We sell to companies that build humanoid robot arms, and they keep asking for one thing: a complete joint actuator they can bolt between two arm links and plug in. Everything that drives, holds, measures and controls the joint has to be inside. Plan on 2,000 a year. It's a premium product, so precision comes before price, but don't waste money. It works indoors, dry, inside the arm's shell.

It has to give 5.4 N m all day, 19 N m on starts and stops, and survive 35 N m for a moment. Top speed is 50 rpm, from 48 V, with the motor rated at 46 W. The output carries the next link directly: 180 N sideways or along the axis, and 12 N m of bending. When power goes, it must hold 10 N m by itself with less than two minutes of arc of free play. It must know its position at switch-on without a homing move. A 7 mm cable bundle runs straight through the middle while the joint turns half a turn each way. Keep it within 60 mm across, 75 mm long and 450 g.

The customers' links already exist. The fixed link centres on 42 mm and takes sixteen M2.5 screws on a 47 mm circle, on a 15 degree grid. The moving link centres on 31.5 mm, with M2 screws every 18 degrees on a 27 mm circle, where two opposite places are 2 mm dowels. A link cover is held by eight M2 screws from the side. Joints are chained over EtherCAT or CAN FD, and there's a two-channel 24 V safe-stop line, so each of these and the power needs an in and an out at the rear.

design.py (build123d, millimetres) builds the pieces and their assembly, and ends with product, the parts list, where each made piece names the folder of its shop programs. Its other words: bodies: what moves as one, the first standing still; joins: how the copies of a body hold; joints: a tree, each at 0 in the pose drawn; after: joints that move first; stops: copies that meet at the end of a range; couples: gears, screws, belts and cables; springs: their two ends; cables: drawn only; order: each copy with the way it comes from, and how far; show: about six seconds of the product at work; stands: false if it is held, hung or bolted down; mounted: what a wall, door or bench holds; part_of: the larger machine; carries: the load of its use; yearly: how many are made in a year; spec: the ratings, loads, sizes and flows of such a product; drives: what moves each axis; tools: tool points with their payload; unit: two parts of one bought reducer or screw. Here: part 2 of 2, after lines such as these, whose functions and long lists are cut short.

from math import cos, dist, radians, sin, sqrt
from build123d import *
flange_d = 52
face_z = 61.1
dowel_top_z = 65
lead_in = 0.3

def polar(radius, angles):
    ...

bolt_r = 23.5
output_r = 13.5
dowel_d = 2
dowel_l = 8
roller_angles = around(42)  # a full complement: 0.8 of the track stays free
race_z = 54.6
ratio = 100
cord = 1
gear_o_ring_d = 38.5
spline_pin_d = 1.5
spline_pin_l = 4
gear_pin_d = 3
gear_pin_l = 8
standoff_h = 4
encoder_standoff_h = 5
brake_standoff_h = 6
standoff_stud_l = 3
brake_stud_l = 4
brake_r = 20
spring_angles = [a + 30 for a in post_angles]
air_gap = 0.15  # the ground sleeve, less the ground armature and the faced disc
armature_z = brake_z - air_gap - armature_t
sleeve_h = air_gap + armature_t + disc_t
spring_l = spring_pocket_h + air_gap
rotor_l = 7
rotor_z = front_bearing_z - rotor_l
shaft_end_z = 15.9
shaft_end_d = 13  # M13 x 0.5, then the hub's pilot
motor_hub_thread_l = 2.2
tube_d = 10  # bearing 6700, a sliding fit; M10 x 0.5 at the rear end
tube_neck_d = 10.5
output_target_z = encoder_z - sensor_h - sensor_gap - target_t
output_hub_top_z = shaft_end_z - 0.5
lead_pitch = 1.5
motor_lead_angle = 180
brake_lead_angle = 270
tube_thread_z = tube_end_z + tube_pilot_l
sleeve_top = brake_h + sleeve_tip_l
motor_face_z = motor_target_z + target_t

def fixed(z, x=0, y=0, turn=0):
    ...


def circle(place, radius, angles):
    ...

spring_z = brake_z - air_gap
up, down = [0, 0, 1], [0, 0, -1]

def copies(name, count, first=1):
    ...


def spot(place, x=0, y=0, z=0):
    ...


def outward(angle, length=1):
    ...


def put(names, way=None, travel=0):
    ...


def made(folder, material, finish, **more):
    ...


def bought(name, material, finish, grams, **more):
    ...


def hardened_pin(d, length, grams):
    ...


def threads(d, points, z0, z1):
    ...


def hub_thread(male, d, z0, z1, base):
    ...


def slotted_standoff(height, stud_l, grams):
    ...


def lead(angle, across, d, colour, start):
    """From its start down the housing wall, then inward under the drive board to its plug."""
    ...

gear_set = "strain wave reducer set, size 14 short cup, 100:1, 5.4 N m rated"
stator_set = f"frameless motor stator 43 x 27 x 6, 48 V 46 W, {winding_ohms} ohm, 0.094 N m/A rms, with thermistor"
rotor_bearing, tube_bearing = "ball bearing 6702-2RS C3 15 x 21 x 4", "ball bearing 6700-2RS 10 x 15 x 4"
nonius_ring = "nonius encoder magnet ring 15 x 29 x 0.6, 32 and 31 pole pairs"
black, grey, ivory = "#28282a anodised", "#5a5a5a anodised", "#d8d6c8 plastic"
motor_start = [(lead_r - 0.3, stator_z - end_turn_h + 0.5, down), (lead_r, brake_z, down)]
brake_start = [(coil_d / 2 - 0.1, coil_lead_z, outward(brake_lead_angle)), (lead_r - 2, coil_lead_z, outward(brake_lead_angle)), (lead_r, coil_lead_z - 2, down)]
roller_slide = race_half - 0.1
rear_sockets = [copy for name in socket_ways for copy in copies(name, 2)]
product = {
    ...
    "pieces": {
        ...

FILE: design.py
        "Shield plate": made("shield_plate", "steel DC01", "nickel"),
        "Brake disc": made("brake_disc", "phenolic laminate", "brown plastic"),
        "Armature": made("armature", "steel DC01", "nickel"),
        "Brake body": made("brake_body", "mild steel S235", "nickel"),
        "Brake sleeve": made("brake_sleeve", "stainless steel 303", "stainless steel", threads=threads(2, [(0, 0)], -sleeve_h, sleeve_top)),
        "Brake spring": made("brake_spring", "spring steel", "steel"),
        "Motor hub": made("motor_hub", "aluminium 6061-T6", "aluminium", threads=hub_thread(False, shaft_end_d, shaft_end_z, shaft_end_z + motor_hub_thread_l, motor_face_z)),
        "Output hub": made("output_hub", "aluminium 6061-T6", "aluminium", threads=hub_thread(False, tube_d, tube_thread_z + lead_in, output_hub_top_z, output_target_z)),
        "Encoder board": made("encoder_board", "FR4", "green plastic"),
        "Drive board": made("drive_board", "FR4", "green plastic"),
        "Interface board": made("interface_board", "FR4", "black plastic"),
        # The gear set's flange, boss and cam bore, the output seal, the winding, the coil and the magnet rings are ordered to these sizes.
        "Circular spline": bought(gear_set, "alloy steel 42CrMo4", "#8c8c8c steel", 25),
        "Flexspline": bought(gear_set, "alloy steel 42CrMo4", "steel", 8),
        "Wave cam": bought(gear_set, "alloy steel 42CrMo4", "steel", 9),
        "Wave bearing": bought(gear_set, "bearing steel 100Cr6", "steel", 7),
        "Roller": bought("cylindrical roller 2.5 x 2.4, graded", "bearing steel 100Cr6", "steel", 0.09),
        "Output seal": bought("rotary lip seal 34 x 40 x 2.5 FKM", "rubber FKM", "#7a4a42 rubber", 1.2),
        "Gear O-ring": {"bought": f"ORING {gear_o_ring_d}x{cord}", "material": "rubber NBR", "finish": "black rubber"},
        "Tube O-ring": {"bought": f"ORING {tube_neck_d}x{cord}", "material": "rubber NBR", "finish": "black rubber"},
        "Stator": bought(stator_set, "electrical steel M270-35A", "dark grey steel", 23),
        "Stator winding": bought(stator_set, "copper", "copper", 21),
        "Rotor": bought("frameless motor rotor 26.5 x 15, 16 poles, 0.11 N m rated, 0.33 N m peak", "steel", "nickel", 16),
        "Rotor bearing inner": bought(rotor_bearing, "bearing steel 100Cr6", "steel", 1.3),
        "Rotor bearing outer": bought(rotor_bearing, "bearing steel 100Cr6", "steel", 2.2),
        "Tube bearing inner": bought(tube_bearing, "bearing steel 100Cr6", "steel", 0.8),
        "Tube bearing outer": bought(tube_bearing, "bearing steel 100Cr6", "steel", 1.2),
        "Wave spring": bought("wave spring washer 18.8 x 20.8 x 0.2, 1.6 high, for a 21 mm bearing", "spring steel", "steel", 0.1, flexible=True),
        "Brake coil": bought("self-bonded coil 27.8 x 33.8 x 2.6, 220 turns, 24 V 19 ohm, 50 ms to pull in, 1.5 W to hold", "copper", "copper", 4),
        "Motor magnet ring": bought(nonius_ring, "bonded ferrite", "dark grey plastic", 1),
        "Output magnet ring": bought(nonius_ring, "bonded ferrite", "dark grey plastic", 1),
        "EtherCAT socket": bought("socket 1.25 mm 5-way, top entry", "PA6", ivory, 0.25),
        "Power socket": bought("locking socket 1.25 mm 4-way, top entry, 2.6 A a pin", "PA6", ivory, 0.2),
        "Stop socket": bought("locking socket 1.25 mm 4-way, top entry, second keying", "PA6", ivory, 0.2),
        "CAN socket": bought("locking socket 1.25 mm 3-way, top entry", "PA6", ivory, 0.2),
        "Termination switch": bought("DIP switch 1-way, surface mount", "PA6", "black plastic", 0.05),
        "Main header": bought("pin header 1.27 mm 2 x 11, 2 A a pin", "PA6", "black plastic", 0.3),
        "Main receptacle": bought("receptacle 1.27 mm 2 x 11, 2 A a pin", "PA6", "black plastic", 0.3),
        "Encoder header": bought("pin header 1.27 mm 2 x 4", "PA6", "black plastic", 0.1),
        "Encoder receptacle": bought("receptacle 1.27 mm 2 x 4", "PA6", "black plastic", 0.1),
        "Motor socket": bought("locking socket 1.5 mm 5-way, side entry, 3.5 A a pin", "PA6", "black plastic", 0.25),
        "Motor plug": bought("keyed crimp plug 1.5 mm 5-way, 3.5 A a pin", "PA6", "white plastic", 0.2),
        "Brake socket": bought("locking socket 1.5 mm 2-way, side entry", "PA6", "black plastic", 0.15),
        "Brake plug": bought("keyed crimp plug 1.5 mm 2-way", "PA6", "white plastic", 0.1),
        "Light pipe": bought("flanged light pipe 2.5 x 3.2, diffuse", "PC", "#c8c8c8 plastic", 0.02),
        "Thermal pad": bought("self-adhesive thermal pad 8 x 8 x 3", "silicone", "grey rubber", 0.5),
        "Memory chip": bought("ferroelectric memory, SPI, 3.3 V, 8-pin leadless 4.5 x 4 x 0.75", "FR4", "black plastic", 0.04),
        "Standoff": slotted_standoff(standoff_h, standoff_stud_l, 0.3),
        "Encoder standoff": slotted_standoff(encoder_standoff_h, standoff_stud_l, 0.35),
        "Brake standoff": slotted_standoff(brake_standoff_h, brake_stud_l, 0.4),
        # Screws, hubs and standoffs go in with thread locker; on gear and tube screws it also seals the output flange's through holes.
        "Flange screw": {"bought": "ISO4762 M2x12", "finish": "blackened steel"},
        "Short plate screw": {"bought": "ISO4762 M2x5", "finish": "blackened steel"},
        "Long plate screw": {"bought": "ISO4762 M2x8", "finish": "blackened steel"},
        "Gear screw": {"bought": "ISO4762 M3x10", "finish": "blackened steel"},
        "Brake screw": {"bought": "ISO7045 M2x4"},
        "Tube screw": {"bought": "ISO10642 M2x4", "finish": "steel"},
        "Cover screw": {"bought": "ISO10642 M2x8", "finish": "blackened steel"},
        "Dowel": hardened_pin(dowel_d, dowel_l, 0.2),
        "Gear pin": hardened_pin(gear_pin_d, gear_pin_l, 0.44),
        "Spline pin": hardened_pin(spline_pin_d, spline_pin_l, 0.06),
    },
    "bodies": {
        "frame": ["Housing-1"],
        "output": ["Output flange-1", "Race ring-1", "Flexspline-1", "Clamp ring-1", "Output tube-1", "Output hub-1", "Output magnet ring-1",
                   "Tube O-ring-1", "Tube bearing inner-1", *copies("Gear screw", 6), *copies("Gear pin", 3), *copies("Dowel", 2), *copies("Tube screw", 3)],
        "rotor": ["Rotor shaft-1", "Wave cam-1", "Wave bearing-1", "Rotor-1", "Brake disc-1", "Motor hub-1", "Motor magnet ring-1",
                  "Tube bearing outer-1", *copies("Rotor bearing inner", 2)],
        "armature": ["Armature-1"],
    },
    "joins": [
        ["Stator-1", "Housing-1", "glue"], ["Rotor-1", "Rotor shaft-1", "glue"], ["Brake coil-1", "Brake body-1", "glue"],
        ["Motor magnet ring-1", "Motor hub-1", "glue"], ["Output magnet ring-1", "Output hub-1", "glue"], ["Thermal pad-1", "Rear cover-1", "glue"],
        ["Tube bearing outer-1", "Rotor shaft-1", "glue"], ["Light pipe-1", "Rear cover-1", "glue"],
        ["Rotor bearing outer-1", "Front plate-1", "press"],  # with retaining compound, which holds the cam's thrust when the plate is warm
        ["Wave cam-1", "Rotor shaft-1", "press"],  # two ground seats, with retaining compound: 3 N m at the loosest, where the gear asks for 0.5
        ["Output seal-1", "Outer ring-1", "press"],
        *[[sleeve, "Brake body-1", "press"] for sleeve in copies("Brake sleeve", 4)],
        *[[ring, "Rotor shaft-1", "press"] for ring in copies("Rotor bearing inner", 2)],
        *[[pin, "Output flange-1", "press"] for pin in copies("Dowel", 2)],
        *[[pin, "Output flange-1", "glue"] for pin in copies("Gear pin", 3)],
        *[[pin, "Outer ring-1", "press"] for pin in copies("Spline pin", 4)],
        *[[pin, "Circular spline-1", "glue"] for pin in copies("Spline pin", 4)],  # retaining compound, which cures once the flange screws are tight
        *[[part, "Interface board-1", "solder"] for part in rear_sockets + ["Termination switch-1", "Main header-1"]],
        *[[part, "Drive board-1", "solder"] for part in ("Main receptacle-1", "Encoder header-1", "Memory chip-1", "Motor socket-1", "Brake socket-1")],
        ["Encoder receptacle-1", "Encoder board-1", "solder"],
        ["Motor plug-1", "Motor socket-1", "press"], ["Brake plug-1", "Brake socket-1", "press"],  # held by contacts and latch
    ],
    "joints": [
        {"name": "output", "type": "hinge", "on": "frame", "moves": "output", "at": [0, 0, race_z], "axis": up, "after": {"brake": air_gap}},
        {"name": "rotor", "type": "hinge", "on": "frame", "moves": "rotor", "at": [0, 0, rotor_z + rotor_l / 2], "axis": up},
        {"name": "brake", "type": "slide", "on": "frame", "moves": "armature", "at": [0, 0, armature_z], "axis": up, "range": [0, air_gap]},
    ],
    "stops": [{"joint": "brake", "at": 0, "between": ["Armature-1", "Brake disc-1"]},
              {"joint": "brake", "at": air_gap, "between": ["Armature-1", "Brake body-1"]}],
    "springs": [{"copy": copy, "from": ["frame", spot(at, z=spring_l)], "to": ["armature", spot(at)]}
                for copy, at in zip(copies("Brake spring", 4), circle(fixed(spring_z), brake_r, spring_angles))],
    "couples": [{"follows": "rotor", "drive": "output", "ratio": -ratio, "between": ["Wave bearing-1", "Flexspline-1"], "unit": True}],
    "drives": [{"joint": "output", "by": ["Stator-1", "Rotor-1"], "rated": 5.4, "peak": 19, "speed": 300, "brake": True}],
    "tools": [{"on": "Output flange-1", "at": [0, 0, face_z], "payload_kg": 18}],
    # Rails
    #   48 V (24 to 48), 1.2 A rated, 3.6 A peak: power sockets, two pins a pole -> 5 A fuse -> main header, four pins a pole -> drive board.
    #     A clamp diode holds surges to 82 V, under the 100 V of every part on the rail, and blows the fuse on a reversed supply, which must take up braking energy.
    #   12 V, 0.2 A: step-down converter on the drive board -> encoder board; through the first stop channel's switch, gate driver and brake regulator.
    #   5 V, 0.15 A: the encoder board's converter, from 12 V -> both sensors.
    #   3.3 V, 0.5 A: second converter on the drive board, from 12 V -> controller and memory chip.
    #   3.3 V, 0.35 A: the interface board's own converter, from 48 V -> bus chips and lamp.
    # Loads
    #   Motor, 1.2 A rms rated, 3.5 A rms peak: three half bridges, two shunts -> motor plug 1 to 3 -> three AWG 24 leads.
    #     At 0.11 N m it loses 5.2 W in the copper, and needs 46 V at 5000 rpm when hot; peak torque at standstill needs 15 V. Speed falls with the supply.
    #   Thermistor: controller's input -> motor plug 4 and 5 -> two AWG 30 leads.
    #   Brake: 0.5 A slow fuse -> brake plug -> two AWG 30 leads; a regulator chip on its low side gives 1.25 A for 50 ms, then 0.28 A, whatever the controller does.
    #   Motor and output encoders: one sensor on each face of the encoder board -> encoder header -> controller's SPI.
    #   Memory chip, 3.3 V: controller's SPI. It keeps the side of the middle, written at each crossing and at each switch-on away from the ends of travel, and read only near them.
    #   Stop inputs, 24 V: stop sockets -> two optocouplers; one cuts the supply of gate driver and brake regulator, the other their inputs.
    #     So each takes the torque off and closes the brake by itself; the controller only watches them, through 100 k.
    #   EtherCAT and CAN FD: their sockets -> transformers and slave controller, or transceiver -> main header -> controller.
    "cables": [
        *[lead(motor_lead_angle, (k - 2) * lead_pitch, d, colour, motor_start)
          for k, (d, colour) in enumerate([(1, "red"), (1, "yellow"), (1, "black"), (0.6, "white"), (0.6, "white")])],
        *[lead(brake_lead_angle, side * lead_pitch / 2, 0.6, "blue", brake_start) for side in (-1, 1)],
    ],
    "order": [
        # The two splines are meshed in view, while the cup is free to flex; the cam goes into them last, turning slowly.
        {"group": "output unit", "steps": [
            put("Outer ring-1"), put("Output flange-1", up, 12),
            *[{"put": [copy], "path": [[-x, -y, -roller_slide], [0, 0, -10]]} for copy, (x, y) in zip(copies("Roller", len(roller_angles)), polar(roller_slide, roller_angles))],
            put("Race ring-1", down, 10), put(copies("Gear pin", 3), down, 14), put("Flexspline-1", down, 10),
            put("Clamp ring-1", down, 12), put(copies("Gear screw", 6), down, 20), put("Output seal-1", up, 6), put(copies("Dowel", 2), up, 6),
            put(copies("Spline pin", 4), down, 4), put("Tube O-ring-1", up, 4), put("Gear O-ring-2", down, 9), put("Circular spline-1", down, 9)]},
        {"group": "shaft", "steps": [
            put("Rotor shaft-1"), put(["Wave cam-1", "Wave bearing-1"], up, 6), put(["Tube bearing inner-1", "Tube bearing outer-1"], up, 6)]},
        {"group": "rotor unit", "steps": [
            put("Front plate-1"), put(["Rotor bearing inner-1", "Rotor bearing outer-1"], down, 6), put("@shaft", up, 30), put("Rotor-1", down, 22),
            put(["Rotor bearing inner-2", "Rotor bearing outer-2"], down, 15)]},
        {"group": "motor target", "steps": [put("Motor hub-1"), put("Motor magnet ring-1", down, 4)]},
        {"group": "output target", "steps": [put("Output hub-1"), put("Output magnet ring-1", up, 4)]},
        # Built and tested with its poles upward, the disc centred on a mandrel; it goes over the shaft with its coil powered.
        {"group": "brake", "steps": [
            put("Brake body-1"), put("Brake coil-1", down, 5), put(copies("Brake sleeve", 4), down, 6), put(copies("Brake spring", 4), down, 6),
            put("Armature-1", down, 4), put("Brake disc-1", down, 3), put("Shield plate-1", down, 3), put(copies("Brake screw", 4), down, 6)]},
        {"group": "encoder", "steps": [put("Encoder board-1"), put("Encoder receptacle-1", down, 3)]},
        {"group": "drive", "steps": [put("Drive board-1"), put(["Encoder header-1", "Memory chip-1"], up, 3), put(["Main receptacle-1", "Motor socket-1", "Brake socket-1"], down, 3)]},
        {"group": "interface", "steps": [put("Interface board-1"), put("Main header-1", up, 3), put(rear_sockets + ["Termination switch-1"], down, 3)]},
        {"group": "cover", "steps": [put("Rear cover-1"), put(["Light pipe-1", "Thermal pad-1"], up, 15)]},
        put("Housing-1"), put(["Stator-1", "Stator winding-1"], up, 17), put("Wave spring-1", up, 18), put("@rotor unit", up, 27),
        put(copies("Short plate screw", 4) + copies("Long plate screw", 4), up, 10),
        put("@brake", down, 16), put(copies("Brake standoff", 4), down, 16), put("@motor target", down, 9),
        put("Gear O-ring-1", up, 6), put("@output unit", up, 10),
        put(copies("Flange screw", 8), up, 26), put("Output tube-1", up, 56), put(copies("Tube screw", 3), up, 10),
        put("@encoder", down, 8), put(copies("Encoder standoff", 4), down, 10), put("@output target", down, 8), put("@drive", down, 14),
        put("Motor plug-1", outward(motor_lead_angle), 15), put("Brake plug-1", outward(brake_lead_angle), 15),
        put(copies("Standoff", 4), down, 13), put("@interface", down, 9), put("@cover", down, 16), put(copies("Cover screw", 4), down, 10),
    ],
    "show": [{"move": {"brake": air_gap}, "seconds": 0.3}, {"move": {"output": 180}, "seconds": 1.7}, {"move": {"output": -180}, "seconds": 2.4},
             {"move": {"output": 0}, "seconds": 1.5}, {"move": {"brake": 0}, "seconds": 0.3}],
    "carries": [{"on": ["Output flange-1"], "newtons": 180}],
    "stands": False,
    "mounted": ["Outer ring-1"],
    # Loads: the momentary 35 N m, and the rated 180 N on a lever that makes the rated 12 N m of bending.
    "spec": {"size": [flange_d, flange_d, dowel_top_z], "grams": 397, "volts": 48, "watts": 46,
             "mates": [["Outer ring-1", f"PCD {2 * bolt_r:g}"], ["Output flange-1", f"PCD {2 * output_r:g}"]],
             "loads": [{"joint": "output", "newton_metres": 35}, {"on": "Output flange-1", "newtons": 180, "way": [1, 0, 0], "at": [0, 0, race_z + 67]}]},
}
